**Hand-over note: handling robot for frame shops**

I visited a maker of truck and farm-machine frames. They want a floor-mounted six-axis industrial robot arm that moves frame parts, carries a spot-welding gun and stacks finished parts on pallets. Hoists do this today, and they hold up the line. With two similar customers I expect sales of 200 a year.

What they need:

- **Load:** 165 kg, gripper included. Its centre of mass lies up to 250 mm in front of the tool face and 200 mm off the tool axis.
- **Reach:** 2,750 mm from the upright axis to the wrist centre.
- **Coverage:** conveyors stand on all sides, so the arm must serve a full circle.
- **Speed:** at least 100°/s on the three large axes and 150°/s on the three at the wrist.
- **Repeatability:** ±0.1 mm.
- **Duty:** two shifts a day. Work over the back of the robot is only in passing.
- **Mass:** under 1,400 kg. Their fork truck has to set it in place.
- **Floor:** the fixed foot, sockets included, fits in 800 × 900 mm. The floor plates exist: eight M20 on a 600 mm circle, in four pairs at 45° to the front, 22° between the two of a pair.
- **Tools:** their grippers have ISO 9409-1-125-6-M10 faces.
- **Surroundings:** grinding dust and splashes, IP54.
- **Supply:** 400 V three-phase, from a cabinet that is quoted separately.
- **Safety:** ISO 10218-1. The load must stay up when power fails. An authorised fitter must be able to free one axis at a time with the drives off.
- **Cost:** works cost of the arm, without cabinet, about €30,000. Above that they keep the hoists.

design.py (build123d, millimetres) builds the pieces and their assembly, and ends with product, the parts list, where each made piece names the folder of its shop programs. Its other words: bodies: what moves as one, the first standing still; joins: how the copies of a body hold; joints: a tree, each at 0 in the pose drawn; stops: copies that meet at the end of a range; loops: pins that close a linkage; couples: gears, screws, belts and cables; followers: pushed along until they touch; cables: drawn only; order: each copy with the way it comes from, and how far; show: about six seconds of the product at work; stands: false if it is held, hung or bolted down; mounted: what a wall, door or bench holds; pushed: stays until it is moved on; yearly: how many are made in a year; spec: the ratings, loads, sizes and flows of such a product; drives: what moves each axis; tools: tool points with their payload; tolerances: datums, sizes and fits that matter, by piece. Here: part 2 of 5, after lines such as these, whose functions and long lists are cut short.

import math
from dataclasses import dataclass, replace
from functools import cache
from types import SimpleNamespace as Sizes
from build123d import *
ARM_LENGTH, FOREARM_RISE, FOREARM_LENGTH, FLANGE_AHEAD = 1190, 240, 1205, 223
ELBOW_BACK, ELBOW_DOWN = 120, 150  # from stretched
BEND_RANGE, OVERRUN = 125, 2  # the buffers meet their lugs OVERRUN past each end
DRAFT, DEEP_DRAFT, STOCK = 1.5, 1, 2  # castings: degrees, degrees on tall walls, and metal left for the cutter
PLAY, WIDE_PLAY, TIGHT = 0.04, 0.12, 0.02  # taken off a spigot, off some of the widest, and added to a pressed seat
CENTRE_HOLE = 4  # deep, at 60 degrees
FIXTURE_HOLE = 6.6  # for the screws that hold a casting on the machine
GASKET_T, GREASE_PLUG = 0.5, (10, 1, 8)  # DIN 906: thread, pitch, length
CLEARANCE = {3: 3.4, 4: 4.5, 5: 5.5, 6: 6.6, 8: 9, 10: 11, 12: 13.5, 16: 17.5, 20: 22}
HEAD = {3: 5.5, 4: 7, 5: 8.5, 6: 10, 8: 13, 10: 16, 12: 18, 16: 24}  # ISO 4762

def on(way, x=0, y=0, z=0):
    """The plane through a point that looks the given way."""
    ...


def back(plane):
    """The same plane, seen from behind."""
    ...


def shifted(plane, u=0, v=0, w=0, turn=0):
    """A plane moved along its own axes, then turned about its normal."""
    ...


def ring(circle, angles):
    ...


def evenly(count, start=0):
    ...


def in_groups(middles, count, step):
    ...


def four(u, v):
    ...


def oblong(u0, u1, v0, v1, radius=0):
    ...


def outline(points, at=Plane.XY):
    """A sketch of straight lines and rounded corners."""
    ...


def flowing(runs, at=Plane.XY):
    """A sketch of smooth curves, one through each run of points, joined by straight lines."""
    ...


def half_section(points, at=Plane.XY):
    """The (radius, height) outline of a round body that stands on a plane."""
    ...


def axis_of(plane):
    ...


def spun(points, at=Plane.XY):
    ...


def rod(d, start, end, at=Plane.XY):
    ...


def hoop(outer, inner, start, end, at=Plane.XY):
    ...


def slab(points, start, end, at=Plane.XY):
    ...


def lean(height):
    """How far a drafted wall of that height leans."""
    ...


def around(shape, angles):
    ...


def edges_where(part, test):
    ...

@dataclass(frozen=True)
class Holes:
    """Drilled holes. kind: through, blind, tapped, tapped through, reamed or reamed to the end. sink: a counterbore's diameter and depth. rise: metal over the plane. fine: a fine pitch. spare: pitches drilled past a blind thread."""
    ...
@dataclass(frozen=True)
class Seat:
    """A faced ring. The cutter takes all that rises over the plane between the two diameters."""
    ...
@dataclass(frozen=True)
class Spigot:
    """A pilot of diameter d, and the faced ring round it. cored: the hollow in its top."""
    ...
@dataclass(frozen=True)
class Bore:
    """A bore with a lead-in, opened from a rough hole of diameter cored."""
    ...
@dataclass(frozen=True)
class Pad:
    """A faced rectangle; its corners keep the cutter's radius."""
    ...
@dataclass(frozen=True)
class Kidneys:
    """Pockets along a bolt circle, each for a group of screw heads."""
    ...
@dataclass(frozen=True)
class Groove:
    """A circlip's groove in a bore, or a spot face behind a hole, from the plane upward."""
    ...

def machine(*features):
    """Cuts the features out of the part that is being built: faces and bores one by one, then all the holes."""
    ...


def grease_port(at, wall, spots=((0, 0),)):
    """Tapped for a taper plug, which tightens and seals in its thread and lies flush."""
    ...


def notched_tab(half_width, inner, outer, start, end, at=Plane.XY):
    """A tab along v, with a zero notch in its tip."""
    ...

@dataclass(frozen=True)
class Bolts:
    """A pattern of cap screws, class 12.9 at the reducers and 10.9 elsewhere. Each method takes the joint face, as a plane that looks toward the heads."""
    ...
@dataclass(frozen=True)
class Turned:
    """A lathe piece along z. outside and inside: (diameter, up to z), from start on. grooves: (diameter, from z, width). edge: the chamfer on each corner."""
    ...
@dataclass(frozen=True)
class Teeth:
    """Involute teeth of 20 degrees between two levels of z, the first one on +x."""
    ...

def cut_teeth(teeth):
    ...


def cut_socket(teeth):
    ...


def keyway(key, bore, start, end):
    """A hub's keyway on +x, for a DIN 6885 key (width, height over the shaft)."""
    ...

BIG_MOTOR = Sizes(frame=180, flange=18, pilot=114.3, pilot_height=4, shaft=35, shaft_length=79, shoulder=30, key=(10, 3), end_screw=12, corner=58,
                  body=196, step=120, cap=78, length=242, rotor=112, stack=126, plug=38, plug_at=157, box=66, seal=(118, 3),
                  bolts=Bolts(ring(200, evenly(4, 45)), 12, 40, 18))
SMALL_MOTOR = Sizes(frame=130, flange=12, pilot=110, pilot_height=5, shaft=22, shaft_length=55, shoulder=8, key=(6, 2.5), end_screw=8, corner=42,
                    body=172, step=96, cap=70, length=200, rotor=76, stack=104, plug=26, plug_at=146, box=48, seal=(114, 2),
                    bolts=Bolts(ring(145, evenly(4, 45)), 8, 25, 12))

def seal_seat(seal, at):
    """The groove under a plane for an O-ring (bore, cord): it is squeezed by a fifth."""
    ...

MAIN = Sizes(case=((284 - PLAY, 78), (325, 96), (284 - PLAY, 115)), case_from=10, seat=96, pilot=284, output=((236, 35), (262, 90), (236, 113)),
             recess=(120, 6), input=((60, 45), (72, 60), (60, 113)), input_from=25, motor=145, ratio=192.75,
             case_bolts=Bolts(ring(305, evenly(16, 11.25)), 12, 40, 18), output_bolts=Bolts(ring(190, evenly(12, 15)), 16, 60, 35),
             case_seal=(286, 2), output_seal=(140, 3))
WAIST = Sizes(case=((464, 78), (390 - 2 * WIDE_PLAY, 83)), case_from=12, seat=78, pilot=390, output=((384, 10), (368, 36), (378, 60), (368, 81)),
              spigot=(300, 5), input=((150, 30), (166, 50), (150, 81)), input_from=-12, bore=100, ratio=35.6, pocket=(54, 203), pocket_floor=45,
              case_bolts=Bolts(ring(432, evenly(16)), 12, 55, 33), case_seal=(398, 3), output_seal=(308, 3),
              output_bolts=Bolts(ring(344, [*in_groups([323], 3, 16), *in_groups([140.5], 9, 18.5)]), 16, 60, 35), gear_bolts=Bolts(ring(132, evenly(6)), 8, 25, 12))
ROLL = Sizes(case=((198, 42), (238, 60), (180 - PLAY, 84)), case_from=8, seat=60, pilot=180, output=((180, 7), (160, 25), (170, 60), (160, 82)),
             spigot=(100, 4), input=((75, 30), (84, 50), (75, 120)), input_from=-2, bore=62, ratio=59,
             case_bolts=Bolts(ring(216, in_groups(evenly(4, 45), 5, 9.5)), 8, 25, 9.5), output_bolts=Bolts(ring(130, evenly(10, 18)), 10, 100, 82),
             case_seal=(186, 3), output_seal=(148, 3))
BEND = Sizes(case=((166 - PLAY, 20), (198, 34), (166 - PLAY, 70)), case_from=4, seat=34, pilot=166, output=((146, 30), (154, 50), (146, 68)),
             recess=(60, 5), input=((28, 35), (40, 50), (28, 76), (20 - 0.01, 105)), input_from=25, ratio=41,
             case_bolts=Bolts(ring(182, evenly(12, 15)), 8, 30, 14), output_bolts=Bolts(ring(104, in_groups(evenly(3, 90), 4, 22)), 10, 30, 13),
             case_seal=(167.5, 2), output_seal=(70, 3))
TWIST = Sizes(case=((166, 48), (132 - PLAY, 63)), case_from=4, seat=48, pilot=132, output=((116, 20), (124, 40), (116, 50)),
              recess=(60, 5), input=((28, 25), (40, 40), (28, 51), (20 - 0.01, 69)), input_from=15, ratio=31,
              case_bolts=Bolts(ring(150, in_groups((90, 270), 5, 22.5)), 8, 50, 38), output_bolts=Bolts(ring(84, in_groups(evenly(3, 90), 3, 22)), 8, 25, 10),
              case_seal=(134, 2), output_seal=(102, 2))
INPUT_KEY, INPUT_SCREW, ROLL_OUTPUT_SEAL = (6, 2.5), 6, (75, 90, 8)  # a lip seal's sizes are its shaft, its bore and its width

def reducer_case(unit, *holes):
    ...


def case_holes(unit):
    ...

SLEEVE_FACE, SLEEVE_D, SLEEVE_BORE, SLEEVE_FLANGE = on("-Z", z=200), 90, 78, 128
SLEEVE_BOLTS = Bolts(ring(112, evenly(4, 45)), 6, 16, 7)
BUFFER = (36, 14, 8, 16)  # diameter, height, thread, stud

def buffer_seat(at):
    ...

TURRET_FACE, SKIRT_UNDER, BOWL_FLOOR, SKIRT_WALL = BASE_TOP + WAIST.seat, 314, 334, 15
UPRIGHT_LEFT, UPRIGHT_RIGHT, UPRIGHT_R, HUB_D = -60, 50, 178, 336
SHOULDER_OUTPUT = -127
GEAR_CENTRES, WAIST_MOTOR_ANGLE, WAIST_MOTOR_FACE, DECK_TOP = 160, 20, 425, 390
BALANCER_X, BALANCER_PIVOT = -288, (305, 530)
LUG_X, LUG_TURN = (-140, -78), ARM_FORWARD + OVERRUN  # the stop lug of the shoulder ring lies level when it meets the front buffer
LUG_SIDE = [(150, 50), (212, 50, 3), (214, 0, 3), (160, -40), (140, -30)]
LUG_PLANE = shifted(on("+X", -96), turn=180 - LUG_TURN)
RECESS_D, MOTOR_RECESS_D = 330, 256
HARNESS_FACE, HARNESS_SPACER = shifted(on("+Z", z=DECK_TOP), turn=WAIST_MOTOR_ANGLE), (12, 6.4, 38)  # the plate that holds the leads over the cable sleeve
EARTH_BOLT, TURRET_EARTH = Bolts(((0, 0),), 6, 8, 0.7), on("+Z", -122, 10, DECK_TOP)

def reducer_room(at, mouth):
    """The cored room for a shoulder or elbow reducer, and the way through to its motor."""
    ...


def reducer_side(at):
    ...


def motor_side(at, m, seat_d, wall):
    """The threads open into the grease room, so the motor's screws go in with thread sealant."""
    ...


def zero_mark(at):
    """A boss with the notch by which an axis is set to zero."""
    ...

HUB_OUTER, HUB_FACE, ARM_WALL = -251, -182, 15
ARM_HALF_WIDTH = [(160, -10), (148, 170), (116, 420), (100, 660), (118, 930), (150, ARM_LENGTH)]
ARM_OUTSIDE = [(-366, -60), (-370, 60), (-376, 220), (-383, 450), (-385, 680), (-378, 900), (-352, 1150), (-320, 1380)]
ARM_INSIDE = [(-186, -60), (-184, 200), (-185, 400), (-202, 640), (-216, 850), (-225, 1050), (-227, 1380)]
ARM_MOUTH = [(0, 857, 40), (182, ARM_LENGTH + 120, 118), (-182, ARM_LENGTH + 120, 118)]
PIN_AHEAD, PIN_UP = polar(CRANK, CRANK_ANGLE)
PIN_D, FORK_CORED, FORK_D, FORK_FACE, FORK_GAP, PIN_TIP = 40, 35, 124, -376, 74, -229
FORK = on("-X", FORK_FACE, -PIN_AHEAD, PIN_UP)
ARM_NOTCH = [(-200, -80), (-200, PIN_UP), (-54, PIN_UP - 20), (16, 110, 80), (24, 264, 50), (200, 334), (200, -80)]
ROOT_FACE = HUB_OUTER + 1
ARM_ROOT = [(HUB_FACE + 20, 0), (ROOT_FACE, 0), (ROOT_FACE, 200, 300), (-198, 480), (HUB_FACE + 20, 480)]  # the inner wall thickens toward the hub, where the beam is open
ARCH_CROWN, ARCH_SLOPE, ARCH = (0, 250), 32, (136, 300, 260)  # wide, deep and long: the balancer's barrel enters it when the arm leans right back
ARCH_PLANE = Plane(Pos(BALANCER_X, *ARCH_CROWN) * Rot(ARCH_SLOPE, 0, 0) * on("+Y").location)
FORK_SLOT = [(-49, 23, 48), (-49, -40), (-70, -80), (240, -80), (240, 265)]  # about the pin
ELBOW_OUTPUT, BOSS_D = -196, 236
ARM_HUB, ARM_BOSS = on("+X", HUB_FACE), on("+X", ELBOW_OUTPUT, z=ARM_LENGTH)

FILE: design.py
HUB_JOINT, RING_PILOT = on("-X", HUB_FACE), (244, 5)
HUB_BOLTS = Bolts(ring(292, [76, *in_groups([213.5], 11, 21.5)]), 16, 80, 52)
PIN_BOLTS = Bolts(ring(68, evenly(6, 30)), 5, 12, 3)
COVER_D, COVER_T, COVER_HOLE = 86, 3, 58
COVER_BOLTS = Bolts(ring(72, evenly(4, 45)), 5, 12, COVER_T)
ARM_COVERS = (on("-X", -378, -35, 132), on("-X", -384, 0, 330), on("-X", -385, 0, 856))
SIGN_PADS = on("-X", -380, 0, 422), on("-X", -382, 0, 762)  # two shallow panels in the flank, each with a ring
SIGN_CUTS = [cut for at in SIGN_PADS for cut in (Pad(at, 84, 84, 5), Seat(at.offset(-1.5), 52, 36, 6.5))]
ELBOW_LUG_ANGLE, ELBOW_LUG_WIDTH = 197, 32  # about the elbow axis, from the arm's direction toward the front
STOP_RADII = (182, 216)
ARM_INNER_SIDE = [Spigot(ARM_HUB, RING_PILOT[0] - WIDE_PLAY, RING_PILOT[1], HUB_D + 4, 214), Spigot(ARM_BOSS, MAIN.recess[0] - PLAY, MAIN.recess[1] - 1, BOSS_D + 6, 64)]
ARM_OUTER_SIDE = [Seat(FORK, 100, 0, 6), Bore(FORK, PIN_D, PIN_TIP - FORK_FACE, FORK_CORED, 0), *(Seat(at, COVER_D + 6, COVER_HOLE - 8, 9) for at in ARM_COVERS)]
ARM_BOLT_HOLES = [HUB_BOLTS.through(HUB_JOINT, HUB_FACE - HUB_OUTER), MAIN.output_bolts.through(back(ARM_BOSS), MAIN.output_bolts.grip + STOCK)]
ARM_FIXTURE = [Holes(ARM_HUB.offset(1), ring(164, (0, 300, 240)), FIXTURE_HOLE, 28), Holes(on("+X", -218, z=ARM_LENGTH - 160), ((-44, 0), (0, 0), (44, 0)), FIXTURE_HOLE, 30)]
ARM_DRILLED = [PIN_BOLTS.tapped(FORK), *(COVER_BOLTS.tapped(at) for at in ARM_COVERS)]


@cache
def beam(wall, edge):
    """The bowed beam, less a wall; both flanks lean in from the parting at y = 0."""
    top = ARM_HALF_WIDTH[-1][0] - wall
    run = Edge.make_spline([Vector(0, y - wall, z) for y, z in ARM_HALF_WIDTH], tangents=[(0, -0.03, 1), (0, 0, 1)])
    crown = Edge.make_three_point_arc(run @ 1, (0, top * math.sqrt(0.5), ARM_LENGTH + top * math.sqrt(0.5)), (0, 0, ARM_LENGTH + top))
    foot = Vector(0, 0, ARM_HALF_WIDTH[0][1])
    side = Face(Wire([run, crown, Edge.make_line(crown @ 1, foot), Edge.make_line(foot, run @ 0)]))
    with BuildPart() as half:
        extrude(side, 450, dir=(-1, 0, 0))
        for flank, way in ((ARM_OUTSIDE, 1), (ARM_INSIDE, -1)):
            curve = [(x + way * (wall - lean(10)), z) for x, z in flank]
            beyond = flowing([curve, [(-290 - way * 400, flank[-1][1]), (-290 - way * 400, flank[0][1])]], on("-Y", y=-10))
            extrude(beyond, 200, dir=(way * lean(1), 1, 0), mode=Mode.SUBTRACT)
        fillet(edges_where(half, lambda p, e: p.Y > 50 and e.length > 200 and p.Z > 100), edge)
        mirror(about=Plane.XZ)
    return half.solid()


@cache
def arm_casting():
    thick, boss, (wide, deep, long) = HUB_FACE - HUB_OUTER, MAIN.output_bolts.grip + STOCK, ARCH
    hub = [(0, 0), (109, 0), (111, RING_PILOT[1] + STOCK), (HUB_D / 2 - 44, RING_PILOT[1] + STOCK), (HUB_D / 2 - 40, STOCK), (HUB_D / 2, STOCK), (HUB_D / 2, -thick, 5), (124, -thick, 5), (112, -24, 12), (56, -24, 6), (52, -40, 5), (0, -40)]
    with BuildPart() as arm:
        add(beam(0, 20))
        add(beam(ARM_WALL, 8) - (slab(ARM_ROOT, -HUB_D, HUB_D, on("-Y")) - rod(HUB_D - 2 * ARM_WALL, -100, 30, ARM_HUB)), mode=Mode.SUBTRACT)
        add([rod(COVER_D + 2, -20, STOCK, at) for at in ARM_COVERS])
        extrude(outline(ARM_NOTCH, on("+X", -420)), 420 + ROOT_FACE, dir=(1, 0, 0), mode=Mode.SUBTRACT)
        extrude(outline([(-wide / 2, -deep), (wide / 2, -deep), (wide / 2, 0, wide / 2), (-wide / 2, 0, wide / 2)], ARCH_PLANE), long, dir=ARCH_PLANE.z_dir, mode=Mode.SUBTRACT)
        extrude(outline(ARM_MOUTH, on("+X", -420)), 120, dir=(1, 0, 0), mode=Mode.SUBTRACT)
        revolve(half_section(hub, ARM_HUB), axis_of(ARM_HUB))
        revolve(half_section([(0, STOCK), (FORK_D / 2, STOCK, 12), (FORK_D / 2, FORK_FACE - PIN_TIP - 28, 6), (0, FORK_FACE - PIN_TIP - 28)], FORK), axis_of(FORK))
        extrude(outline(FORK_SLOT, on("+X", BALANCER_X - FORK_GAP / 2, -PIN_AHEAD, PIN_UP)), FORK_GAP, dir=(1, 0, 0), mode=Mode.SUBTRACT)
        revolve(half_section([(0, MAIN.recess[1] + 1), (64, MAIN.recess[1] + 1), (68, STOCK), (BOSS_D / 2, STOCK), (BOSS_D / 2, -boss - 4), (0, -boss - 4)], ARM_BOSS), axis_of(ARM_BOSS))
        add(notched_tab(ELBOW_LUG_WIDTH / 2, *STOP_RADII, -36, 10, shifted(ARM_BOSS, turn=ELBOW_LUG_ANGLE)))
        add(zero_mark(Plane(ARM_HUB.location * Rot(0, 0, 180) * Pos(HUB_D / 2 - 1, 0, -12) * Rot(0, 90, 0))))
        add([rod(COVER_HOLE, -30, 9, at) for at in ARM_COVERS] + [rod(FORK_CORED, FORK_FACE - PIN_TIP - 12, 9, FORK), spun([(0, 20), (35, 20), (35, -boss), (113, -boss, 3), (116, -boss - 30), (0, -boss - 30)], ARM_BOSS)], mode=Mode.SUBTRACT)
    return arm.solid()


def make_lower_arm():
    with BuildPart() as arm:
        add(arm_casting())
        machine(*ARM_INNER_SIDE, *ARM_OUTER_SIDE, *SIGN_CUTS, *ARM_FIXTURE, *ARM_BOLT_HOLES, *ARM_DRILLED)
    return arm.part


RING_SKIRT, RING_WEB = -113, MAIN.output_bolts.grip
RING_UNIT = on("+X", SHOULDER_OUTPUT)
RING_INSIDE = [Spigot(RING_UNIT, MAIN.recess[0] - PLAY, MAIN.recess[1] - 1, 288, 66)]
RING_OUTSIDE = [Seat(HUB_JOINT, HUB_D + 6, 226), Bore(HUB_JOINT, RING_PILOT[0], RING_PILOT[1] + 2, 236), Seat(back(RING_UNIT).offset(RING_WEB), 222, 158)]
RING_FIXTURE = Holes(on("+X", RING_SKIRT), ring(314, (20, 138, 224, 310)), FIXTURE_HOLE, RING_SKIRT - HUB_FACE + STOCK + 1)
RING_DRILLED = [HUB_BOLTS.tapped(HUB_JOINT), MAIN.output_bolts.through(back(RING_UNIT))]


@cache
def ring_casting():
    rim, skirt_end = HUB_FACE - SHOULDER_OUTPUT - STOCK, RING_SKIRT - SHOULDER_OUTPUT
    section = [(36, MAIN.recess[1] + 1), (63, MAIN.recess[1] + 1), (66, STOCK), (146, STOCK, 3), (147, skirt_end, 2), (HUB_D / 2 - lean(skirt_end), skirt_end, 2), (HUB_D / 2, STOCK), (HUB_D / 2 - lean(STOCK - rim), rim),
               (119, rim), (117, -RING_WEB - STOCK, 4), (74, -RING_WEB - STOCK, 6), (62, -16, 8), (35, -16)]
    with BuildPart() as hub:
        revolve(half_section(section, RING_UNIT), Axis.X)
        gusset = spun([(150, LUG_X[0]), (168, LUG_X[0]), (230, LUG_X[0] + 28), (230, LUG_X[1]), (HUB_D / 2 - 1, LUG_X[1]), (HUB_D / 2 - 1, RING_SKIRT - 3), (150, RING_SKIRT - 3)], on("+X"))
        add(slab(LUG_SIDE, -60, 60, LUG_PLANE) & gusset)
    return hub.solid()


def make_shoulder_ring():
    with BuildPart() as hub:
        add(ring_casting())
        machine(*RING_INSIDE, *RING_OUTSIDE, RING_FIXTURE, *RING_DRILLED)
    return hub.part


# ================================================================ elbow housing and forearm: x across, y up, z forward
ELBOW_UNIT = on("+X", ELBOW_OUTPUT, -FOREARM_RISE)
ELBOW_MOTOR = ELBOW_UNIT.offset(MAIN.motor)
BARREL_R, BARREL_RIM = 178, -192
GEARBOX_REAR, GEARBOX_FRONT, GEARBOX_WALL = 30, 190, 22
GEARBOX_ROWS = [(GEARBOX_REAR - STOCK, 150, 142, 42), (80, 147, 141, 54), (135, 138, 136, 92), (GEARBOX_FRONT + STOCK, 128, 128, 126)]  # z, half width, half height, corner
GEARBOX_ROOM = [(GEARBOX_REAR + GEARBOX_WALL, 130, 127, 46), (90, 130, 127, 52), (132, 122, 122, 72), (168, 100, 100, 96)]
NECK_SIDE = [(-FOREARM_RISE - BARREL_R, BARREL_R, BARREL_R - 1), (-30, BARREL_R), (-30, GEARBOX_REAR + 4), (-62, GEARBOX_REAR + 4, 6), (-62, -BARREL_R, BARREL_R - 1), (-FOREARM_RISE - BARREL_R, -BARREL_R, BARREL_R - 1)]
NECK_FLANK = [(-40, -430), (-36, -340), (-10, -215), (40, -146), (104, -92), (124, -20)]
NECK_COVE = [(BARREL_R - 10, 0), (BARREL_R - 10, BARREL_RIM - ELBOW_OUTPUT), (BARREL_R + 0.5, BARREL_RIM - ELBOW_OUTPUT), (BARREL_R + 0.5, 62, 44), (330, 80), (330, 0)]
NECK_BLEND = [(-150, -63, GEARBOX_REAR - 1, 40), (-147, -73, 66, 42), (-143, -92, 102, 44), (-132, -116, 128, 44)]  # the corner that it fills, and its radius
WRIST_GEAR_CENTRES = 104
WRIST_MOTOR_AT = dict(zip(("roll", "bend", "twist"), ring(2 * WRIST_GEAR_CENTRES, (135, 45, 315))))
WRIST_MOTORS = {name: shifted(on("-Z", *spot, GEARBOX_REAR), turn=turn) for (name, spot), turn in zip(WRIST_MOTOR_AT.items(), (180, 180, -90))}
FOREARM_JOINT, FOREARM_PILOT, FOREARM_FLANGE = on("+Z", z=GEARBOX_FRONT), (200, 8), (254, 22)
FOREARM_BOLTS = Bolts(ring(224, evenly(16)), 10, 30, 12)
FOREARM_DOWEL, FOREARM_SEAL = ring(224, (101.25,)), (205, 2.5)
CUP_SEAT, CUP_D = on("+Z", z=168), 176
CUP_BOLTS = Bolts(ring(187, (0, 90, 180, 270)), 5, 16, 6)
TOP_PAD = on("+Y", 0, 146, 108), (116, 104)
TWIST_BEARING, TWIST_BEARING_AT, END_CAP = (30, 47, 9), 43, 10  # 6906
ELBOW_STOPS = tuple(Plane(ELBOW_UNIT.location * Rot(0, 0, ELBOW_LUG_ANGLE + 90 - bend) * Pos(sum(STOP_RADII) / 2, way * (ELBOW_LUG_WIDTH / 2 + BUFFER[1]), 0) * Rot(way * 90, 0, 0))
                    for bend, way in ((ELBOW_DOWN + OVERRUN, -1), (-ELBOW_BACK - OVERRUN, 1)))
ELBOW_PORTS = tuple(shifted(ELBOW_MOTOR, 0, v, STOCK) for v in (112, -112)), tuple(on("-Z", *spot, GEARBOX_REAR - STOCK) for spot in ((-24, -56), (-58, -24)))
CABLE_PAD, STRAP_T, STRAP_CLAMP = on("+X", 153, 10, 56), 5, (26, -180)  # a strap reaches back from it and holds the harness beside the wrist motors
STRAP_BOLTS = Bolts(((38, 0), (-2, 0)), 6, 16, STRAP_T)
BRANCH_FOOT, ELBOW_EARTH = shifted(CABLE_PAD, *STRAP_CLAMP, STRAP_T, turn=90), shifted(CABLE_PAD, -36)
ELBOW_LEFT = reducer_side(ELBOW_UNIT)
ELBOW_RIGHT = [Pad(ELBOW_MOTOR, 190, 204, corner=31.5), *motor_side(ELBOW_MOTOR, BIG_MOTOR, 0, 28)[1:]]
ELBOW_REAR = [Pad(on("-Z", 0, 78, GEARBOX_REAR), 324, 152), Pad(on("-Z", 82, -62, GEARBOX_REAR), 160, 180),
              *(feature for at in WRIST_MOTORS.values() for feature in (Bore(at, SMALL_MOTOR.pilot, GEARBOX_WALL + 1, SMALL_MOTOR.pilot - 7), SMALL_MOTOR.bolts.tapped(at))),
              Seat(on("-Z", z=GEARBOX_REAR), 64, 36), Bore(on("-Z", z=GEARBOX_REAR), TWIST_BEARING[1], TWIST_BEARING_AT + TWIST_BEARING[2] - GEARBOX_REAR, 42)]
ELBOW_FRONT = [Seat(FOREARM_JOINT, 268, 166), Bore(FOREARM_JOINT, FOREARM_PILOT[0], GEARBOX_FRONT - CUP_SEAT.origin.Z, 170), Bore(CUP_SEAT, CUP_D + 1, 19, 170, 0),
               seal_seat(FOREARM_SEAL, FOREARM_JOINT), FOREARM_BOLTS.tapped(FOREARM_JOINT), Holes(FOREARM_JOINT, FOREARM_DOWEL, 8, 12, "reamed")]
ELBOW_PLUGGED = [[grease_port(at, wall) for at in ports] for ports, wall in zip(ELBOW_PORTS, (30, 25))]
ELBOW_DRILLED = [CUP_BOLTS.tapped(CUP_SEAT), Holes(TOP_PAD[0], four(44, 36), 8, 11, "tapped"), *map(buffer_seat, ELBOW_STOPS),
                 STRAP_BOLTS.tapped(CABLE_PAD), EARTH_BOLT.tapped(ELBOW_EARTH), *ELBOW_PLUGGED[0], *ELBOW_PLUGGED[1]]


def squircles(rows):
    return [outline(oblong(-wide, wide, -high, high, corner), Plane.XY.offset(z)) for z, wide, high, corner in rows]


@cache
def elbow_neck():
    with BuildPart() as neck:
        extrude(outline(NECK_SIDE, on("+X", BARREL_RIM)), 330, dir=(1, 0, 0))
        beyond = flowing([NECK_FLANK, [(200, NECK_FLANK[-1][1]), (200, NECK_FLANK[0][1])]], Plane.XY.offset(-200))
        extrude(Pos(lean(200), 0, 0) * beyond, 400, dir=(-lean(1), 0, 1), mode=Mode.SUBTRACT)
        fillet(edges_where(neck, lambda p, e: p.X > -50 and p.Y < -70 and (p.Z > 0 or p.Y < -240)), 9)
        revolve(half_section(NECK_COVE, ELBOW_UNIT), axis_of(ELBOW_UNIT), mode=Mode.SUBTRACT)
        fillet(edges_where(neck, lambda p, e: p.Z > BARREL_R - 1 and -170 < p.X < -100 and p.Y < -31), 16)
    return neck.solid()


def cove(x, y, z, radius):
    """A section of the blend between the gearbox's left flank and the barrel."""
    return outline([(x + 20, y - 14), (x + 20, y + radius), (x + 1, y + radius), (x + 1, y - 1, radius - 1), (x - radius, y - 1), (x - radius, y - 14)], Plane.XY.offset(z))


@cache
def gearbox_room():
    """Round the wrist's spur gears, with the ways to the forearm, the motors and the end cap."""
    with BuildPart() as room:
        loft(squircles(GEARBOX_ROOM))
        add([rod(2 * BARREL_R - 4, 0, MAIN.motor - 14, ELBOW_UNIT), hoop(240, 170, 150, 172), hoop(62, 42, GEARBOX_REAR + GEARBOX_WALL - 1, 55)], mode=Mode.SUBTRACT)
        add([rod(170, 140, 200), rod(42, 20, 60), *(rod(SMALL_MOTOR.pilot - 7, -GEARBOX_WALL - 6, 9, at) for at in WRIST_MOTORS.values())])
    return room.solid()


@cache
def elbow_casting():
    pad, (length, width) = TOP_PAD
    with BuildPart() as housing:
        loft(squircles(GEARBOX_ROWS))
        add(elbow_neck())
        loft([cove(*row) for row in NECK_BLEND])
        add(slab(oblong(-length / 2, length / 2, -width / 2, width / 2, 8), -19, 0, pad))
        add(slab(oblong(-48, 48, -14, 14, 6), -12, 0, CABLE_PAD))
        add([slab(oblong(-60, 19, -37 + 19 * way, 37 + 19 * way, 6), -height, 0, at) & hoop(2 * STOP_RADII[1] + 10, RECESS_D + 6, -30, 80, ELBOW_UNIT) & rod(1200, 0, GEARBOX_FRONT - 3)
             for at, height, way in zip(ELBOW_STOPS, (40, 66), (-1, 1))])
        add(zero_mark(Plane(ELBOW_UNIT.location * Rot(0, 0, ELBOW_LUG_ANGLE) * Pos(BARREL_R - 1, 0, 22) * Rot(0, 90, 0))))
        add(gearbox_room(), mode=Mode.SUBTRACT)
        add(reducer_room(ELBOW_UNIT, BARREL_RIM - ELBOW_OUTPUT), mode=Mode.SUBTRACT)
        add(slab(oblong(-130, 96, -130, 130, 14), STOCK, 220, ELBOW_MOTOR) & rod(MOTOR_RECESS_D + 22, 0, 220, ELBOW_MOTOR), mode=Mode.SUBTRACT)
        add(slab([(-46, -440), (-46, -50), (200, -50), (200, -440)], -200, GEARBOX_REAR - STOCK), mode=Mode.SUBTRACT)
    return housing.solid()


def make_elbow_housing():
    with BuildPart() as housing:
        add(elbow_casting())
        machine(*ELBOW_LEFT, *ELBOW_RIGHT, *ELBOW_REAR, *ELBOW_FRONT, *ELBOW_DRILLED)
    return housing.part


FOREARM_END, FOREARM_WALL, END_FLANGE = 920, 9, (238, 22)
FOREARM_RADII = [(99, GEARBOX_FRONT + 16), (85, 310), (73, 440), (68, 620), (73, 770), (98, FOREARM_END - 16)]
FOREARM_PADS, PAD_TOP, PAD_SIZE = (365, 520, 740), (84, 78, 78), (100, 28)
ROLL_BEARING, ROLL_BEARING_AT, ROLL_CLIP = (70, 100, 16), 189, (103.5, 3.15)  # two 6914 side by side, as the gear overhangs them
ROLL_BEARINGS_END = ROLL_BEARING_AT + 2 * ROLL_BEARING[2]
ROLL_GEAR_SEAL, ROLL_GEAR_SEAL_AT = (70, 95, 10), ROLL_BEARINGS_END + 5  # it closes the motors' gearbox
ROLL_BOSS_CORED = 92
ROLL_INPUT_SEAL, SEAL_WALL = (75, 100, 10), (860, 876)  # they close the roll reducer's grease room
FOREARM_PORTS = tuple(on(way, y=side * 99, z=886) for way, side in (("+Y", 1), ("-Y", -1)))
ROLL_UNIT = on("-Z", z=FOREARM_END + ROLL.seat)
FOREARM_REAR = [Spigot(back(FOREARM_JOINT), FOREARM_PILOT[0] - WIDE_PLAY, FOREARM_PILOT[1], FOREARM_FLANGE[0] + 6, ROLL_BOSS_CORED - 2),
                Bore(on("-Z", z=GEARBOX_FRONT - FOREARM_PILOT[1]), ROLL_BEARING[1], ROLL_BEARINGS_END - GEARBOX_FRONT + FOREARM_PILOT[1], ROLL_BOSS_CORED),
                Bore(on("-Z", z=ROLL_BEARINGS_END), ROLL_GEAR_SEAL[1], ROLL_GEAR_SEAL_AT + ROLL_GEAR_SEAL[2] - ROLL_BEARINGS_END, ROLL_BOSS_CORED),
                Groove(on("-Z", z=ROLL_BEARING_AT), *ROLL_CLIP, ROLL_BEARING[1])]
FOREARM_FRONT = [Seat(on("+Z", z=FOREARM_END), END_FLANGE[0] + 40, 160), Bore(on("+Z", z=FOREARM_END), ROLL.pilot, 28, ROLL.pilot - 8), Bore(on("+Z", z=SEAL_WALL[1]), ROLL_INPUT_SEAL[1], ROLL_INPUT_SEAL[2], 92)]
HEAD_POCKET = 20  # cored, and spot-faced from behind through each hole, as no tool reaches the flange from the front
FOREARM_HOLES = Holes(back(FOREARM_JOINT), FOREARM_BOLTS.spots, CLEARANCE[FOREARM_BOLTS.size], FOREARM_BOLTS.grip + 2 * STOCK + 1)
HEAD_SEATS = [Groove(shifted(back(FOREARM_JOINT), *spot, -FOREARM_BOLTS.grip - 2 * STOCK), HEAD[FOREARM_BOLTS.size] + 1, 2 * STOCK, FOREARM_HOLES.d) for spot in FOREARM_HOLES.spots]
FOREARM_WEB, WEB_BORE = (612, 628), 66  # it stiffens the waist of the tube
FOREARM_FIXTURE = Holes(on("+Z", z=FOREARM_WEB[1]), ring(76, evenly(8, 22.5)), FIXTURE_HOLE, FOREARM_WEB[1] - FOREARM_WEB[0] + 1)
FOREARM_DRILLED = [Holes(back(FOREARM_JOINT), tuple((u, -v) for u, v in FOREARM_DOWEL), 8, FOREARM_FLANGE[1] + 1, "reamed"),
                   ROLL.case_bolts.tapped(on("+Z", z=FOREARM_END), END_FLANGE[1] + 1), *(grease_port(at, 15) for at in FOREARM_PORTS),
                   *(Holes(on("+Y", 0, top, z), ((-38, 0), (38, 0)), 8, 10, "tapped") for z, top in zip(FOREARM_PADS, PAD_TOP))]


@cache
def forearm_skin():
    rear, front = GEARBOX_FRONT - FOREARM_PILOT[1] - STOCK, FOREARM_END + STOCK
    with BuildPart() as tube:
        revolve(flowing([FOREARM_RADII, [(0, FOREARM_RADII[-1][1]), (0, FOREARM_RADII[0][1])]], Plane.XZ), Axis.Z)
        add(spun([(0, rear), (FOREARM_PILOT[0] / 2 + 3, rear), (FOREARM_PILOT[0] / 2 + 3, GEARBOX_FRONT - STOCK), (FOREARM_FLANGE[0] / 2, GEARBOX_FRONT - STOCK),
                  (FOREARM_FLANGE[0] / 2, GEARBOX_FRONT + FOREARM_FLANGE[1], 4), (0, GEARBOX_FRONT + FOREARM_FLANGE[1])]))
        add(spun([(0, FOREARM_END - END_FLANGE[1]), (END_FLANGE[0] / 2, FOREARM_END - END_FLANGE[1], 4), (END_FLANGE[0] / 2, front), (0, front)]))
        add(notched_tab(15, 110, 134, FOREARM_END - END_FLANGE[1], FOREARM_END - 2, shifted(Plane.XY, turn=180)))
        add([spun([(0, -14), (12, -14), (11, 0), (0, 0)], at) for at in FOREARM_PORTS])
        for z, top in zip(FOREARM_PADS, PAD_TOP):
            extrude(outline(oblong(-PAD_SIZE[0] / 2 - 2, PAD_SIZE[0] / 2 + 2, -PAD_SIZE[1] / 2 - 2, PAD_SIZE[1] / 2 + 2, 7), on("+Y", 0, 30, z)), top - 30, taper=DRAFT + 1)
        extrude(outline(oblong(-13, 13, FOREARM_PADS[0], FOREARM_PADS[-1]), on("+Y", y=40)), PAD_TOP[-1] - 42, taper=DRAFT + 1)
    return tube.solid()


@cache
def forearm_casting():
    inner, boss_end = [(r - FOREARM_WALL, z) for r, z in FOREARM_RADII[1:-1]], ROLL_GEAR_SEAL_AT + ROLL_GEAR_SEAL[2] + 4
    with BuildPart() as tube:
        add(forearm_skin())
        revolve(flowing([[(87, 216), *inner, (ROLL.pilot / 2 - 4, FOREARM_END - 30)], [(ROLL.pilot / 2 - 4, FOREARM_END + 9), (0, FOREARM_END + 9)], [(0, 170), (ROLL_BOSS_CORED / 2, 170)],
                         [(ROLL_BOSS_CORED / 2, boss_end), (58, boss_end)], [(64, 214)]], Plane.XZ), Axis.Z, mode=Mode.SUBTRACT)
        add(hoop(2 * FOREARM_RADII[3][0] - FOREARM_WALL, WEB_BORE, *FOREARM_WEB))
        add(hoop(170, 92, *SEAL_WALL))
        add([rod(HEAD_POCKET, FOREARM_BOLTS.grip + STOCK, FOREARM_FLANGE[1] + 2, shifted(FOREARM_JOINT, *spot)) for spot in FOREARM_BOLTS.spots], mode=Mode.SUBTRACT)
    return tube.solid()


def make_forearm():
    with BuildPart() as tube:
        add(forearm_casting())
        machine(*FOREARM_REAR, *FOREARM_FRONT, *HEAD_SEATS, FOREARM_HOLES, FOREARM_FIXTURE, *FOREARM_DRILLED)
    return tube.part


# ================================================================ wrist: the origin is the wrist centre, x across, y up, z forward
WRIST_REAR = FOREARM_END + ROLL.seat - FOREARM_LENGTH
WRIST_JOINT, WRIST_FLANGE = on("-Z", z=WRIST_REAR), (180, 28)
NECK = (-56, 47)  # left and right
NECK_ROWS = [(WRIST_REAR + 24, 84, 84, 82), (-178, 66, 62, 48), (-150, 55, 48, 26), (-125, 51.5, 45, 20)]
BEND_OUTPUT, CHEEK_D, CHEEK_RIGHT, KNUCKLE_D = -132, 198, -44, 114

BEND_UNIT = on("+X", BEND_OUTPUT)
CHEEK_FACE, KNUCKLE_FACE = back(BEND_UNIT.offset(BEND.seat)), on("+X", NECK[1])
CARTRIDGE_D, CARTRIDGE_SEAT, TRUNNION_PILOT = 72, on("-Z", z=WRIST_REAR + 15), 50
CARTRIDGE_SHIM = 1  # ground to suit: it sets the bend pinion's mounting distance
CARTRIDGE_BOLTS = Bolts(ring(86, evenly(4, 45)), 5, 12, 3.5 + CARTRIDGE_SHIM)
TRUNNION_BOLTS = Bolts(ring(78, evenly(6)), 6, 16, 4.5)
BEND_GAUGE = (-90, 6)  # x and diameter: a pin through the tilting housing and into the cheek sets the bend axis's zero
BODY_REAR = [Seat(WRIST_JOINT, WRIST_FLANGE[0] + 8, 56), Bore(WRIST_JOINT, ROLL.spigot[0], CARTRIDGE_SEAT.origin.Z - WRIST_REAR, 66), Bore(CARTRIDGE_SEAT, CARTRIDGE_D, 63, 66),
             ROLL.output_bolts.tapped(WRIST_JOINT), CARTRIDGE_BOLTS.tapped(CARTRIDGE_SEAT)]
BODY_LEFT = [Seat(CHEEK_FACE, CHEEK_D + 8, BEND.pilot - 16), Bore(CHEEK_FACE, BEND.pilot, BEND.case[-1][1] - BEND.seat + 1, BEND.pilot - 6), BEND.case_bolts.tapped(CHEEK_FACE)]
BODY_RIGHT = [Seat(KNUCKLE_FACE, KNUCKLE_D + 4, 36), Bore(KNUCKLE_FACE, TRUNNION_PILOT, 20, 44), TRUNNION_BOLTS.tapped(KNUCKLE_FACE)]
BODY_PORTS = [grease_port(on(way, 10, side * KNUCKLE_D / 2), 26) for way, side in (("-Y", -1), ("+Y", 1))]  # inlet and outlet
BODY_GAUGE = Holes(on("+Z", BEND_GAUGE[0], 0, CHEEK_D / 2), ((0, 0),), BEND_GAUGE[1], 8, "reamed to the end")
BODY_FIXTURE = Holes(CHEEK_FACE, tuple(spot for spot in BEND.case_bolts.spots if abs(spot[0]) > 70 or spot[1] < 0), FIXTURE_HOLE, CHEEK_RIGHT - CHEEK_FACE.origin.X + 1, rise=STOCK + 1)  # screw holes that go on through


def neck_section(z, wide, high, corner):
    """Its flanks lean in from the parting at y = 0."""
    right = [(wide - lean(high), -high, corner), (wide, 0, 0), (wide - lean(high), high, corner)]
    return outline(right + [(-u, -v, r) for u, v, r in right], on("+Z", (NECK[0] + NECK[1]) / 2, 0, z))


@cache
def wrist_room():
    """Round the bend reducer, the bevel gears and the cartridge."""
    face = CHEEK_FACE.origin.X
    with BuildPart() as room:
        revolve(half_section([(0, face - 9), (BEND.pilot / 2 - 3, face - 9), (BEND.pilot / 2 - 3, face + 38, 3), (49, face + 39, 2), (49, -15, 8), (32, -14, 3), (32, 28, 4), (22, 28.5), (22, 60), (0, 60)], on("+X")), Axis.X)
        revolve(half_section([(0, WRIST_REAR - 9), (33, WRIST_REAR - 9), (33, -152), (37, -148), (37, -20, 8), (0, -20)], shifted(Plane.XY, turn=180)), Axis.Z)
    return room.solid()


@cache
def wrist_body_casting():
    face = CHEEK_FACE.origin.X
    with BuildPart() as body:
        revolve(half_section([(0, WRIST_REAR - STOCK), (WRIST_FLANGE[0] / 2, WRIST_REAR - STOCK), (WRIST_FLANGE[0] / 2, WRIST_REAR + WRIST_FLANGE[1], 5), (0, WRIST_REAR + WRIST_FLANGE[1])]), Axis.Z)
        add(notched_tab(15, 84, 106, WRIST_REAR + 2, WRIST_REAR + WRIST_FLANGE[1] - 6, shifted(Plane.XY, turn=180)))
        loft([neck_section(*row) for row in NECK_ROWS])
        extrude(neck_section(*NECK_ROWS[-1]), -NECK_ROWS[-1][0])
        revolve(half_section([(0, face - STOCK), (CHEEK_D / 2, face - STOCK), (CHEEK_D / 2, CHEEK_RIGHT - 3, 10), (KNUCKLE_D / 2, CHEEK_RIGHT + 1, 5), (KNUCKLE_D / 2, NECK[1] + STOCK), (0, NECK[1] + STOCK)], on("+X")), Axis.X)
        add(wrist_room(), mode=Mode.SUBTRACT)
    return body.solid()


def make_wrist_body():
    with BuildPart() as body:
        add(wrist_body_casting())
        machine(*BODY_REAR, *BODY_LEFT, *BODY_RIGHT, *BODY_PORTS, BODY_GAUGE)
        machine(BODY_FIXTURE)
    return body.part


CROSS_REAR, CROSS_FRONT, CROSS_HALF, CROSS_LEFT, CROSS_RIGHT, GEAR_FLOOR = 104, 136, 56, -97, 132, 116
SIDE_SHAFT_X, HUB_LEFT, SIDE_FACE, SIDE_HUB_D, DRUM_D, LOBE_R = 92, 59, 152, 150, 166, 40
TILT_FRONT, SWING_JOINT, SIDE_JOINT = on("+Z", z=CROSS_FRONT), on("-X", CROSS_LEFT, 0, (CROSS_REAR + CROSS_FRONT) / 2), on("+X", SIDE_FACE)
GEAR_COVER_T = 12  # it carries the twist reducer, so it lies metal to metal on a film of flange sealant
TWIST_UNIT = on("-Z", z=CROSS_FRONT + GEAR_COVER_T + TWIST.seat)
# Four M12 of class 12.9 hold the bend axis's rated torque by friction (1180 N m); a hardened bush round each outer one carries its peak in shear (26 kN, 215 MPa)
SWING_BOLTS, BUSH_BOLTS = Bolts(((-14, 0), (14, 0)), 12, 55, 36), Bolts(((-42, 0), (42, 0)), 12, 70, 36)
SWING_BUSH, BUSH_SLIP = (18, 12.5, 28), 0.03  # pressed into the tilting housing, and a slip fit in the swing plate
SIDE_BOLTS = Bolts(ring(134, evenly(6)), 5, 16, 4.5)
LOBE_BOLTS = Bolts(((98, 44), (98, -44)), 6, 20, 5.5)
LOBE_DOWEL = ((78, 47),)
SUPPORT_BEARING, SUPPORT_AT = (60, 85, 13), 60  # 6912
SIDE_BEARING, SIDE_BEARING_AT, LOBE_BEARING = (15, 32, 9), 32.5, (15, 28, 7)  # 6002 and 6902
TILT_TOPSIDE = [Pad(shifted(TILT_FRONT, 18), 250, 186), Bore(TILT_FRONT, TWIST.pilot, CROSS_FRONT - GEAR_FLOOR), Bore(shifted(TILT_FRONT, SIDE_SHAFT_X), 67, CROSS_FRONT - GEAR_FLOOR),
                Bore(on("+Z", SIDE_SHAFT_X, 0, GEAR_FLOOR), SIDE_BEARING[1], GEAR_FLOOR - SIDE_BEARING_AT),
                Holes(on("+Z", SIDE_SHAFT_X, 0, SIDE_BEARING_AT), ((0, 0),), 20, 7, sink=(29, 6), rise=GEAR_FLOOR - SIDE_BEARING_AT),
                Holes(TILT_FRONT, TWIST.case_bolts.spots, 8, 14.5, "tapped"), LOBE_BOLTS.tapped(TILT_FRONT), Holes(TILT_FRONT, LOBE_DOWEL, 6, 10, "reamed")]


def bush_seats(at, play=0):
    return Holes(at, BUSH_BOLTS.spots, SWING_BUSH[0] + play, SWING_BUSH[2] / 2 + 1, "reamed")


TILT_LEFT = [Pad(SWING_JOINT, 124, 48), Seat(on("-X", HUB_LEFT), 128, 62), Bore(on("-X", HUB_LEFT), SUPPORT_BEARING[1], SUPPORT_AT + SUPPORT_BEARING[2] + 0.5 - HUB_LEFT, 56),
             bush_seats(SWING_JOINT), SWING_BOLTS.tapped(SWING_JOINT), replace(BUSH_BOLTS.tapped(SWING_JOINT), spare=1.5)]  # the outer pair stops short of the gear pocket
TILT_RIGHT = [Seat(SIDE_JOINT, SIDE_HUB_D + 6, 100), SIDE_BOLTS.tapped(SIDE_JOINT)]
TILT_PORTS = [grease_port(on("-Y", 120, -SIDE_HUB_D / 2), 16), grease_port(on("-Z", SIDE_SHAFT_X, 0, -SIDE_HUB_D / 2), 17)]  # a key reaches the side shaft's screw through the second
TILT_GAUGE = Holes(shifted(TILT_FRONT, BEND_GAUGE[0]), ((0, 0),), BEND_GAUGE[1], CROSS_FRONT - CROSS_REAR + 1, "reamed")


@cache
def side_room():
    """Round the outer pair of mitre gears; the boss for the side shaft's bearing stands in it."""
    boss = slab(oblong(60, SIDE_SHAFT_X + 25, -25, 25, 22), SIDE_BEARING_AT - 3, 80)
    return spun([(0, 50), (36, 50), (36, 78), (60, 88, 8), (60, 170), (0, 170)], on("+X")) - (boss - rod(72, 40, 73, on("+X")))


@cache
def tilting_casting():
    plan = [(-120, CROSS_REAR), (70, CROSS_REAR, 8), (70, 20), (200, 20), (200, 160), (-120, 160)]
    with BuildPart() as housing:
        extrude(outline([(CROSS_LEFT - STOCK, -CROSS_HALF), (CROSS_RIGHT - 1, -CROSS_HALF, LOBE_R), (CROSS_RIGHT + 0.5, 0), (CROSS_RIGHT - 1, CROSS_HALF, LOBE_R), (CROSS_LEFT - STOCK, CROSS_HALF)]), CROSS_FRONT + STOCK)
        add(extrude(outline(plan, on("-Y")), 60, both=True, taper=DRAFT, mode=Mode.PRIVATE), mode=Mode.INTERSECT)
        revolve(half_section([(0, CROSS_REAR + 2), (50, CROSS_REAR + 2), (68, CROSS_REAR + 3, 8), (DRUM_D / 2, GEAR_FLOOR + 1, 4), (DRUM_D / 2, CROSS_FRONT + STOCK), (0, CROSS_FRONT + STOCK)]), Axis.Z)
        revolve(half_section([(0, HUB_LEFT - STOCK), (58, HUB_LEFT - STOCK), (SIDE_HUB_D / 2, 78, 12), (SIDE_HUB_D / 2, SIDE_FACE + STOCK), (0, SIDE_FACE + STOCK)], on("+X")), Axis.X)
        add(side_room(), mode=Mode.SUBTRACT)
    return housing.solid()


def make_tilting_housing():
    with BuildPart() as housing:
        add(tilting_casting())
        machine(*TILT_TOPSIDE, *TILT_LEFT, *TILT_RIGHT, *TILT_PORTS, TILT_GAUGE)
    return housing.part


SWING_T, SWING_D = 24, 160
SWING_OUTER, SWING_INNER = on("-X", BEND_OUTPUT - SWING_T), on("+X", BEND_OUTPUT)
SWING_PARTING = BEND_OUTPUT + 6
SWING_PLAN = [(BEND_OUTPUT - SWING_T, 30), (SWING_PARTING, 30), (SWING_PARTING, CROSS_REAR - 1, 4), (CROSS_LEFT + STOCK, CROSS_REAR), (CROSS_LEFT + STOCK, CROSS_FRONT - 0.4), (SWING_PARTING, CROSS_FRONT + 0.4),
              (-141, CROSS_FRONT, 6), (BEND_OUTPUT - SWING_T, 114, 6)]
SWING_INSIDE = [Spigot(SWING_INNER, BEND.recess[0] - PLAY, BEND.recess[1] - 1, 180), Pad(back(SWING_JOINT), 124, 48), bush_seats(back(SWING_JOINT), BUSH_SLIP)]
SWING_OUTSIDE = [Kidneys(back(SWING_INNER).offset(SWING_T), 104, 24, evenly(3, 90), 33, SWING_T - BEND.output_bolts.grip), BEND.output_bolts.through(back(SWING_INNER), rise=SWING_T - BEND.output_bolts.grip),
                 replace(SWING_BOLTS, spots=SWING_BOLTS.spots + BUSH_BOLTS.spots).through(SWING_JOINT, CROSS_LEFT - BEND_OUTPUT + SWING_T)]


@cache
def swing_casting():
    with BuildPart() as plate:
        extrude(outline(oblong(-CROSS_HALF, CROSS_HALF, 20, CROSS_FRONT + 9), on("+X", SWING_PARTING)), 40, both=True, taper=DRAFT)
        extrude(outline(SWING_PLAN, on("-Y", y=2 * CROSS_HALF)), 4 * CROSS_HALF, dir=(0, -1, 0), mode=Mode.INTERSECT)
        revolve(half_section([(0, BEND_OUTPUT - SWING_T), (SWING_D / 2 - 0.8, BEND_OUTPUT - SWING_T, 5), (SWING_D / 2, SWING_PARTING), (0, SWING_PARTING)], on("+X")), Axis.X)
        extrude(outline(oblong(-40, 40, 74, 98, 6), SWING_OUTER), -3, taper=15, mode=Mode.SUBTRACT)
    return plate.solid()


def make_swing_plate():
    with BuildPart() as plate:
        add(swing_casting())
        machine(*SWING_INSIDE, *SWING_OUTSIDE)
    return plate.part


# ================================================================ waist drive
WAIST_GEAR_TEETH, WAIST_PINION_TEETH = Teeth(2.5, 104, 342, 366), Teeth(2.5, 24, -85, -57)
WAIST_INPUT_TOP = TURRET_FACE - WAIST.input_from
CENTRE_GEAR = Turned(WAIST_INPUT_TOP - 5, ((176, WAIST_GEAR_TEETH.start), (WAIST_GEAR_TEETH.tip, WAIST_GEAR_TEETH.end)),
                     ((WAIST.input[0][0] + PLAY, WAIST_INPUT_TOP), (WAIST.bore, WAIST_INPUT_TOP + WAIST.gear_bolts.grip), (152, 352), (228, WAIST_GEAR_TEETH.end)))
CENTRE_GEAR_HOLES = WAIST.gear_bolts.through(on("+Z", z=WAIST_INPUT_TOP))
WAIST_PINION = Turned(WAIST_PINION_TEETH.start, ((WAIST_PINION_TEETH.tip, WAIST_PINION_TEETH.end), (52, -BIG_MOTOR.shoulder)), ((BIG_MOTOR.shaft + 0.02, -BIG_MOTOR.shoulder),))
SLEEVE_TOP = DECK_TOP + HARNESS_SPACER[2] - 2
CABLE_SLEEVE = Turned(SLEEVE_FACE.origin.Z - SLEEVE_BOLTS.grip, ((SLEEVE_FLANGE, SLEEVE_FACE.origin.Z - GASKET_T), (SLEEVE_D - PLAY, SLEEVE_TOP)), ((SLEEVE_BORE, SLEEVE_TOP),), edge=1.5)
CABLE_SLEEVE_HOLES = SLEEVE_BOLTS.through(SLEEVE_FACE)


def turned_piece(shape, *features, teeth=None, socket=None, key=None, centre=0):
    """A lathe piece with its teeth, internal spline, keyway, holes and milled features. centre: the end that has a centre hole."""
    with BuildPart() as piece:
        revolve(shape.section(), Axis.Z)
        if centre:
            end = on("+Z", z=shape.end) if centre > 0 else on("-Z", z=shape.start)
            revolve(half_section([(0, 0), (CENTRE_HOLE * math.tan(math.radians(30)), 0), (0, -CENTRE_HOLE)], end), Axis.Z, mode=Mode.SUBTRACT)
        if teeth:
            cut_teeth(teeth)
        if socket:
            cut_socket(socket)
        if key:
            add(keyway(key, round(shape.inside[-1][0]), shape.start, shape.end), mode=Mode.SUBTRACT)
        machine(*features)
    return piece.part


def make_cable_sleeve():
    return turned_piece(CABLE_SLEEVE, CABLE_SLEEVE_HOLES)


def make_centre_gear():
    return turned_piece(CENTRE_GEAR, CENTRE_GEAR_HOLES, teeth=WAIST_GEAR_TEETH)


def make_waist_pinion():
    return turned_piece(WAIST_PINION, teeth=WAIST_PINION_TEETH, key=BIG_MOTOR.key)


def make_waist_case():
    width, inner = WAIST.pocket
    with BuildPart() as case:
        add(reducer_case(WAIST, case_holes(WAIST)))
        add(around(slab(oblong(inner, 250, -width / 2, width / 2, 10), 0, WAIST.pocket_floor), evenly(len(WAIST.case_bolts.spots))), mode=Mode.SUBTRACT)
    return case.part


WAIST_INPUT_THREADS = WAIST.gear_bolts.tapped(on("-Z", z=WAIST.input_from))


def make_waist_input():
    return turned_piece(Turned(WAIST.input_from, WAIST.input, ((WAIST.bore, WAIST.input[-1][1]),)), WAIST_INPUT_THREADS)


# ================================================================ wrist drives: three gears on three shafts, one inside another
WRIST_MODULE, SPLINE_PLAY = 2, 2  # the play at each end of a drive shaft takes up its sawn length and the castings'
GEAR_COUNTS = {"twist": (61, 43), "bend": (69, 35), "roll": (69, 35)}  # of gear and pinion
GEAR_LEVELS = {"twist": (58, 70), "bend": (74, 86), "roll": (111, 125)}
GEAR_TEETH = {name: Teeth(WRIST_MODULE, GEAR_COUNTS[name][0], *levels) for name, levels in GEAR_LEVELS.items()}
PINION_TEETH = {name: Teeth(WRIST_MODULE, GEAR_COUNTS[name][1], GEARBOX_REAR - end - 1, GEARBOX_REAR - start + 1) for name, (start, end) in GEAR_LEVELS.items()}
PINION_HUB, PINION_END = 40, -SMALL_MOTOR.shaft_length - 2
SPLINES = {"twist": 18, "bend": 38, "roll": 58}  # teeth of module 1
SHAFT_SIZES = {"twist": (24, 18, 0), "bend": (40, 32, 26), "roll": (60, 48, 42)}  # the tube and its bore, and the bore of its splined ends; the twist tube runs at 2780 rpm and whirls at 4300
SPLINE_LENGTH, SPLINE_NECK, SPLINE_COLLAR, SPLINE_SPIGOT = 16, 27, 37, 57  # from the tip
SPLINE_PILOTS = {"bend": 4, "twist": 8}  # plain mouths: as the wrist goes on, the roll spline enters first, then these in turn
REAR_SOCKETS = {name: Teeth(1, SPLINES[name], *levels, 0.04) for name, levels in {"twist": (84, 112), "bend": (117, 145), "roll": (209, 239)}.items()}
FRONT_SOCKETS = {name: Teeth(1, SPLINES[name], *levels, 0.04) for name, levels in {"twist": (-176, -150), "bend": (-205, -175), "roll": (90, 120)}.items()}
BEND_BEARING, BEND_BEARING_AT, BEND_CLIP = (50, 72, 12), 91, (75, 2.65)  # 6910
CUP_CLIP_AT = BEND_BEARING_AT + BEND_BEARING[2]
# The twist and the bend hub each have a second bearing and a lip seal in the bore of the next gear: 6806 and 6810
HUB_BEARINGS = {"twist": ((30, 42, 7), 93), "bend": ((50, 65, 7), 122)}
HUB_SEALS = {"twist": ((30, 42, 7), 103), "bend": ((50, 65, 8), 134)}
HUB_SPACER = (55, 50.1, HUB_BEARINGS["bend"][1] - CUP_CLIP_AT)
GEAR_BORES, TWIST_PLUG = {"twist": 22, "bend": HUB_BEARINGS["twist"][0][1], "roll": HUB_BEARINGS["bend"][0][1]}, 6
SHAFT_CLIPS = {"twist": (28.6, 1.6), "bend": (47, 2.15), "roll": (67, 2.65)}  # DIN 471 grooves
GEAR_BEARINGS = {"twist": (TWIST_BEARING, TWIST_BEARING_AT), "bend": (BEND_BEARING, BEND_BEARING_AT), "roll": (ROLL_BEARING, ROLL_BEARING_AT)}
CLIP_AT = {"twist": TWIST_BEARING_AT - SHAFT_CLIPS["twist"][1], "bend": HUB_BEARINGS["bend"][1] + HUB_BEARINGS["bend"][0][2], "roll": ROLL_BEARINGS_END}


def socket_bore(name):
    return SPLINES[name] - 1.8


def socket_mouth(name):
    """The plain pilot at the mouth of a front socket, as a step of its bore."""
    return SPLINES[name] + 2.6, FRONT_SOCKETS[name].start + SPLINE_PILOTS[name]


def wrist_gear(name):
    teeth, socket, (bearing, at) = GEAR_TEETH[name], REAR_SOCKETS[name], GEAR_BEARINGS[name]
    seat, shoulder = bearing[0] + TIGHT / 2, bearing[0] + (bearing[1] - bearing[0]) // 4
    inside = ((GEAR_BORES[name], socket.start), (socket_bore(name), socket.end))
    groove = ((SHAFT_CLIPS[name][0], CLIP_AT[name], SHAFT_CLIPS[name][1]),)
    if name == "twist":
        return Turned(at - 4, ((seat, at + bearing[2]), (shoulder, teeth.start), (teeth.tip, teeth.end), (shoulder - 1, HUB_BEARINGS[name][1]), (seat, socket.end)), inside, groove)
    if name == "roll":
        inside = ((GEAR_BORES[name], HUB_SEALS["bend"][1] + HUB_SEALS["bend"][0][2]), (SPLINES[name] + 4, socket.start), inside[-1])
    return Turned(teeth.start, ((teeth.tip, teeth.end), (shoulder, at), (seat, socket.end)), inside, groove)


def make_wrist_gear(name):
    return turned_piece(wrist_gear(name), teeth=GEAR_TEETH[name], socket=REAR_SOCKETS[name])


def wrist_pinion(name):
    teeth, top = PINION_TEETH[name], -SMALL_MOTOR.shoulder
    tail = ((PINION_HUB, teeth.start),) * (teeth.start > PINION_END)
    return Turned(min(teeth.start, PINION_END), (*tail, (teeth.tip, teeth.end), (PINION_HUB, top)), ((SMALL_MOTOR.shaft + 0.02, top),))


def make_wrist_pinion(name):
    return turned_piece(wrist_pinion(name), teeth=PINION_TEETH[name], key=SMALL_MOTOR.key)


def shaft_shoulders(name):
    """Where the collars of a drive shaft stand before its rear and its front socket, along the forearm."""
    front = FRONT_SOCKETS[name]
    mouth = ROLL_UNIT.origin.Z - front.end if name == "roll" else FOREARM_LENGTH + front.start
    return REAR_SOCKETS[name].end + SPLINE_PLAY, mouth - SPLINE_PLAY


def spline_teeth(name):
    return Teeth(1, SPLINES[name], -SPLINE_NECK, SPLINE_LENGTH - SPLINE_NECK, REAR_SOCKETS[name].backlash)


def spline_end(name):
    """Its shoulder is z = 0; the neck gives the hob its run-out, and the chamfers lead the teeth in and take the weld, which is dressed flush."""
    teeth, (collar, tube, bore), end = spline_teeth(name), SHAFT_SIZES[name], SPLINE_SPIGOT - SPLINE_NECK
    splined = ((teeth.tip, 0),) * (collar > teeth.tip)
    return Turned(teeth.start, (*splined, (collar, SPLINE_COLLAR - SPLINE_NECK), (tube - PLAY, end)), ((bore, end),) if bore else (), ((teeth.count - 3, teeth.end, -teeth.end),), 1.2 if bore else 2)


def make_spline_end(name):
    return turned_piece(spline_end(name), teeth=spline_teeth(name))


def drive_tube(name):
    """Outside diameter, bore, rear end and front end."""
    (rear, front), collar = shaft_shoulders(name), SPLINE_COLLAR - SPLINE_NECK
    return *SHAFT_SIZES[name][:2], rear + collar, front - collar


def make_drive_tube(name):
    outer, bore, rear, front = drive_tube(name)
    with BuildPart() as tube:
        revolve(half_section(oblong(bore / 2, outer / 2, rear, front)), Axis.Z)
    return tube.part


def make_roll_input():
    socket = FRONT_SOCKETS["roll"]
    return turned_piece(Turned(ROLL.input_from, ROLL.input, ((ROLL.bore, socket.start), (socket_bore("roll"), socket.end))), socket=socket)


CUP_FLOOR, CUP_RIM = (88, 108), CUP_SEAT.origin.Z + CUP_BOLTS.grip
BEARING_CUP = Turned(CUP_FLOOR[0], ((CUP_D, CUP_SEAT.origin.Z), (FOREARM_PILOT[0] - WIDE_PLAY, CUP_RIM)), ((66, BEND_BEARING_AT), (BEND_BEARING[1], CUP_FLOOR[1]), (150, CUP_RIM)),
                     ((BEND_CLIP[0], CUP_CLIP_AT, BEND_CLIP[1]),))
CUP_NOTCH = Bore(on("-Z", *WRIST_MOTOR_AT["roll"], CUP_FLOOR[0]), 80, 44, lead=0)
CUP_HOLES = CUP_BOLTS.through(CUP_SEAT)


def make_bearing_cup():
    return turned_piece(BEARING_CUP, CUP_NOTCH, CUP_HOLES)


# Bought straight bevel gears, case-hardened and ground, each with its apex at the origin. r and mate: its own pitch radius and its mate's; mount: from the apex to its back
BEVEL_MODULE, BEVEL_BACKLASH = 2.5, 0.1
BEND_PINION = Sizes(r=33.75, mate=45, face=13, hub=46, boss=46, mount=66, bore=30, key=(8, 3))
BEND_WHEEL = Sizes(r=45, mate=33.75, face=13, hub=40, boss=28, mount=55, bore=20, key=INPUT_KEY)
MITRE = Sizes(r=22.5, mate=22.5, face=10, hub=27, boss=21, mount=32, bore=15.02, key=(5, 2))  # 23 N m at the twist axis's peak: 280 MPa at the root
MITRE_SHIM, WHEEL_SHIM = (21, 15.1, 0.5), (28, 20.1, 1)  # DIN 988, picked in steps of 0.05: each sets a gear's mounting distance
MITRE_BACK, MITRE_KEY, MITRE_KEY_AT, MITRE_SCREW = MITRE.mount + MITRE_SHIM[2], (5, 5, 14), 24.5, (5, 16)
SMALL_SHAFT, PINION_BEARING, SHAFT_BEARING, NEEDLE, THRUST = 15.01, (40, 62, 12), (15, 32, 9), (15, 21, 12), (15, 28, 5.75)  # 6908, 6002, HK 1512, AXK 1528 between its washers
CROSS_BEARING = (15, 35, 11.75)  # two 30202 back to back; the spacer between their cones is ground to set the preload
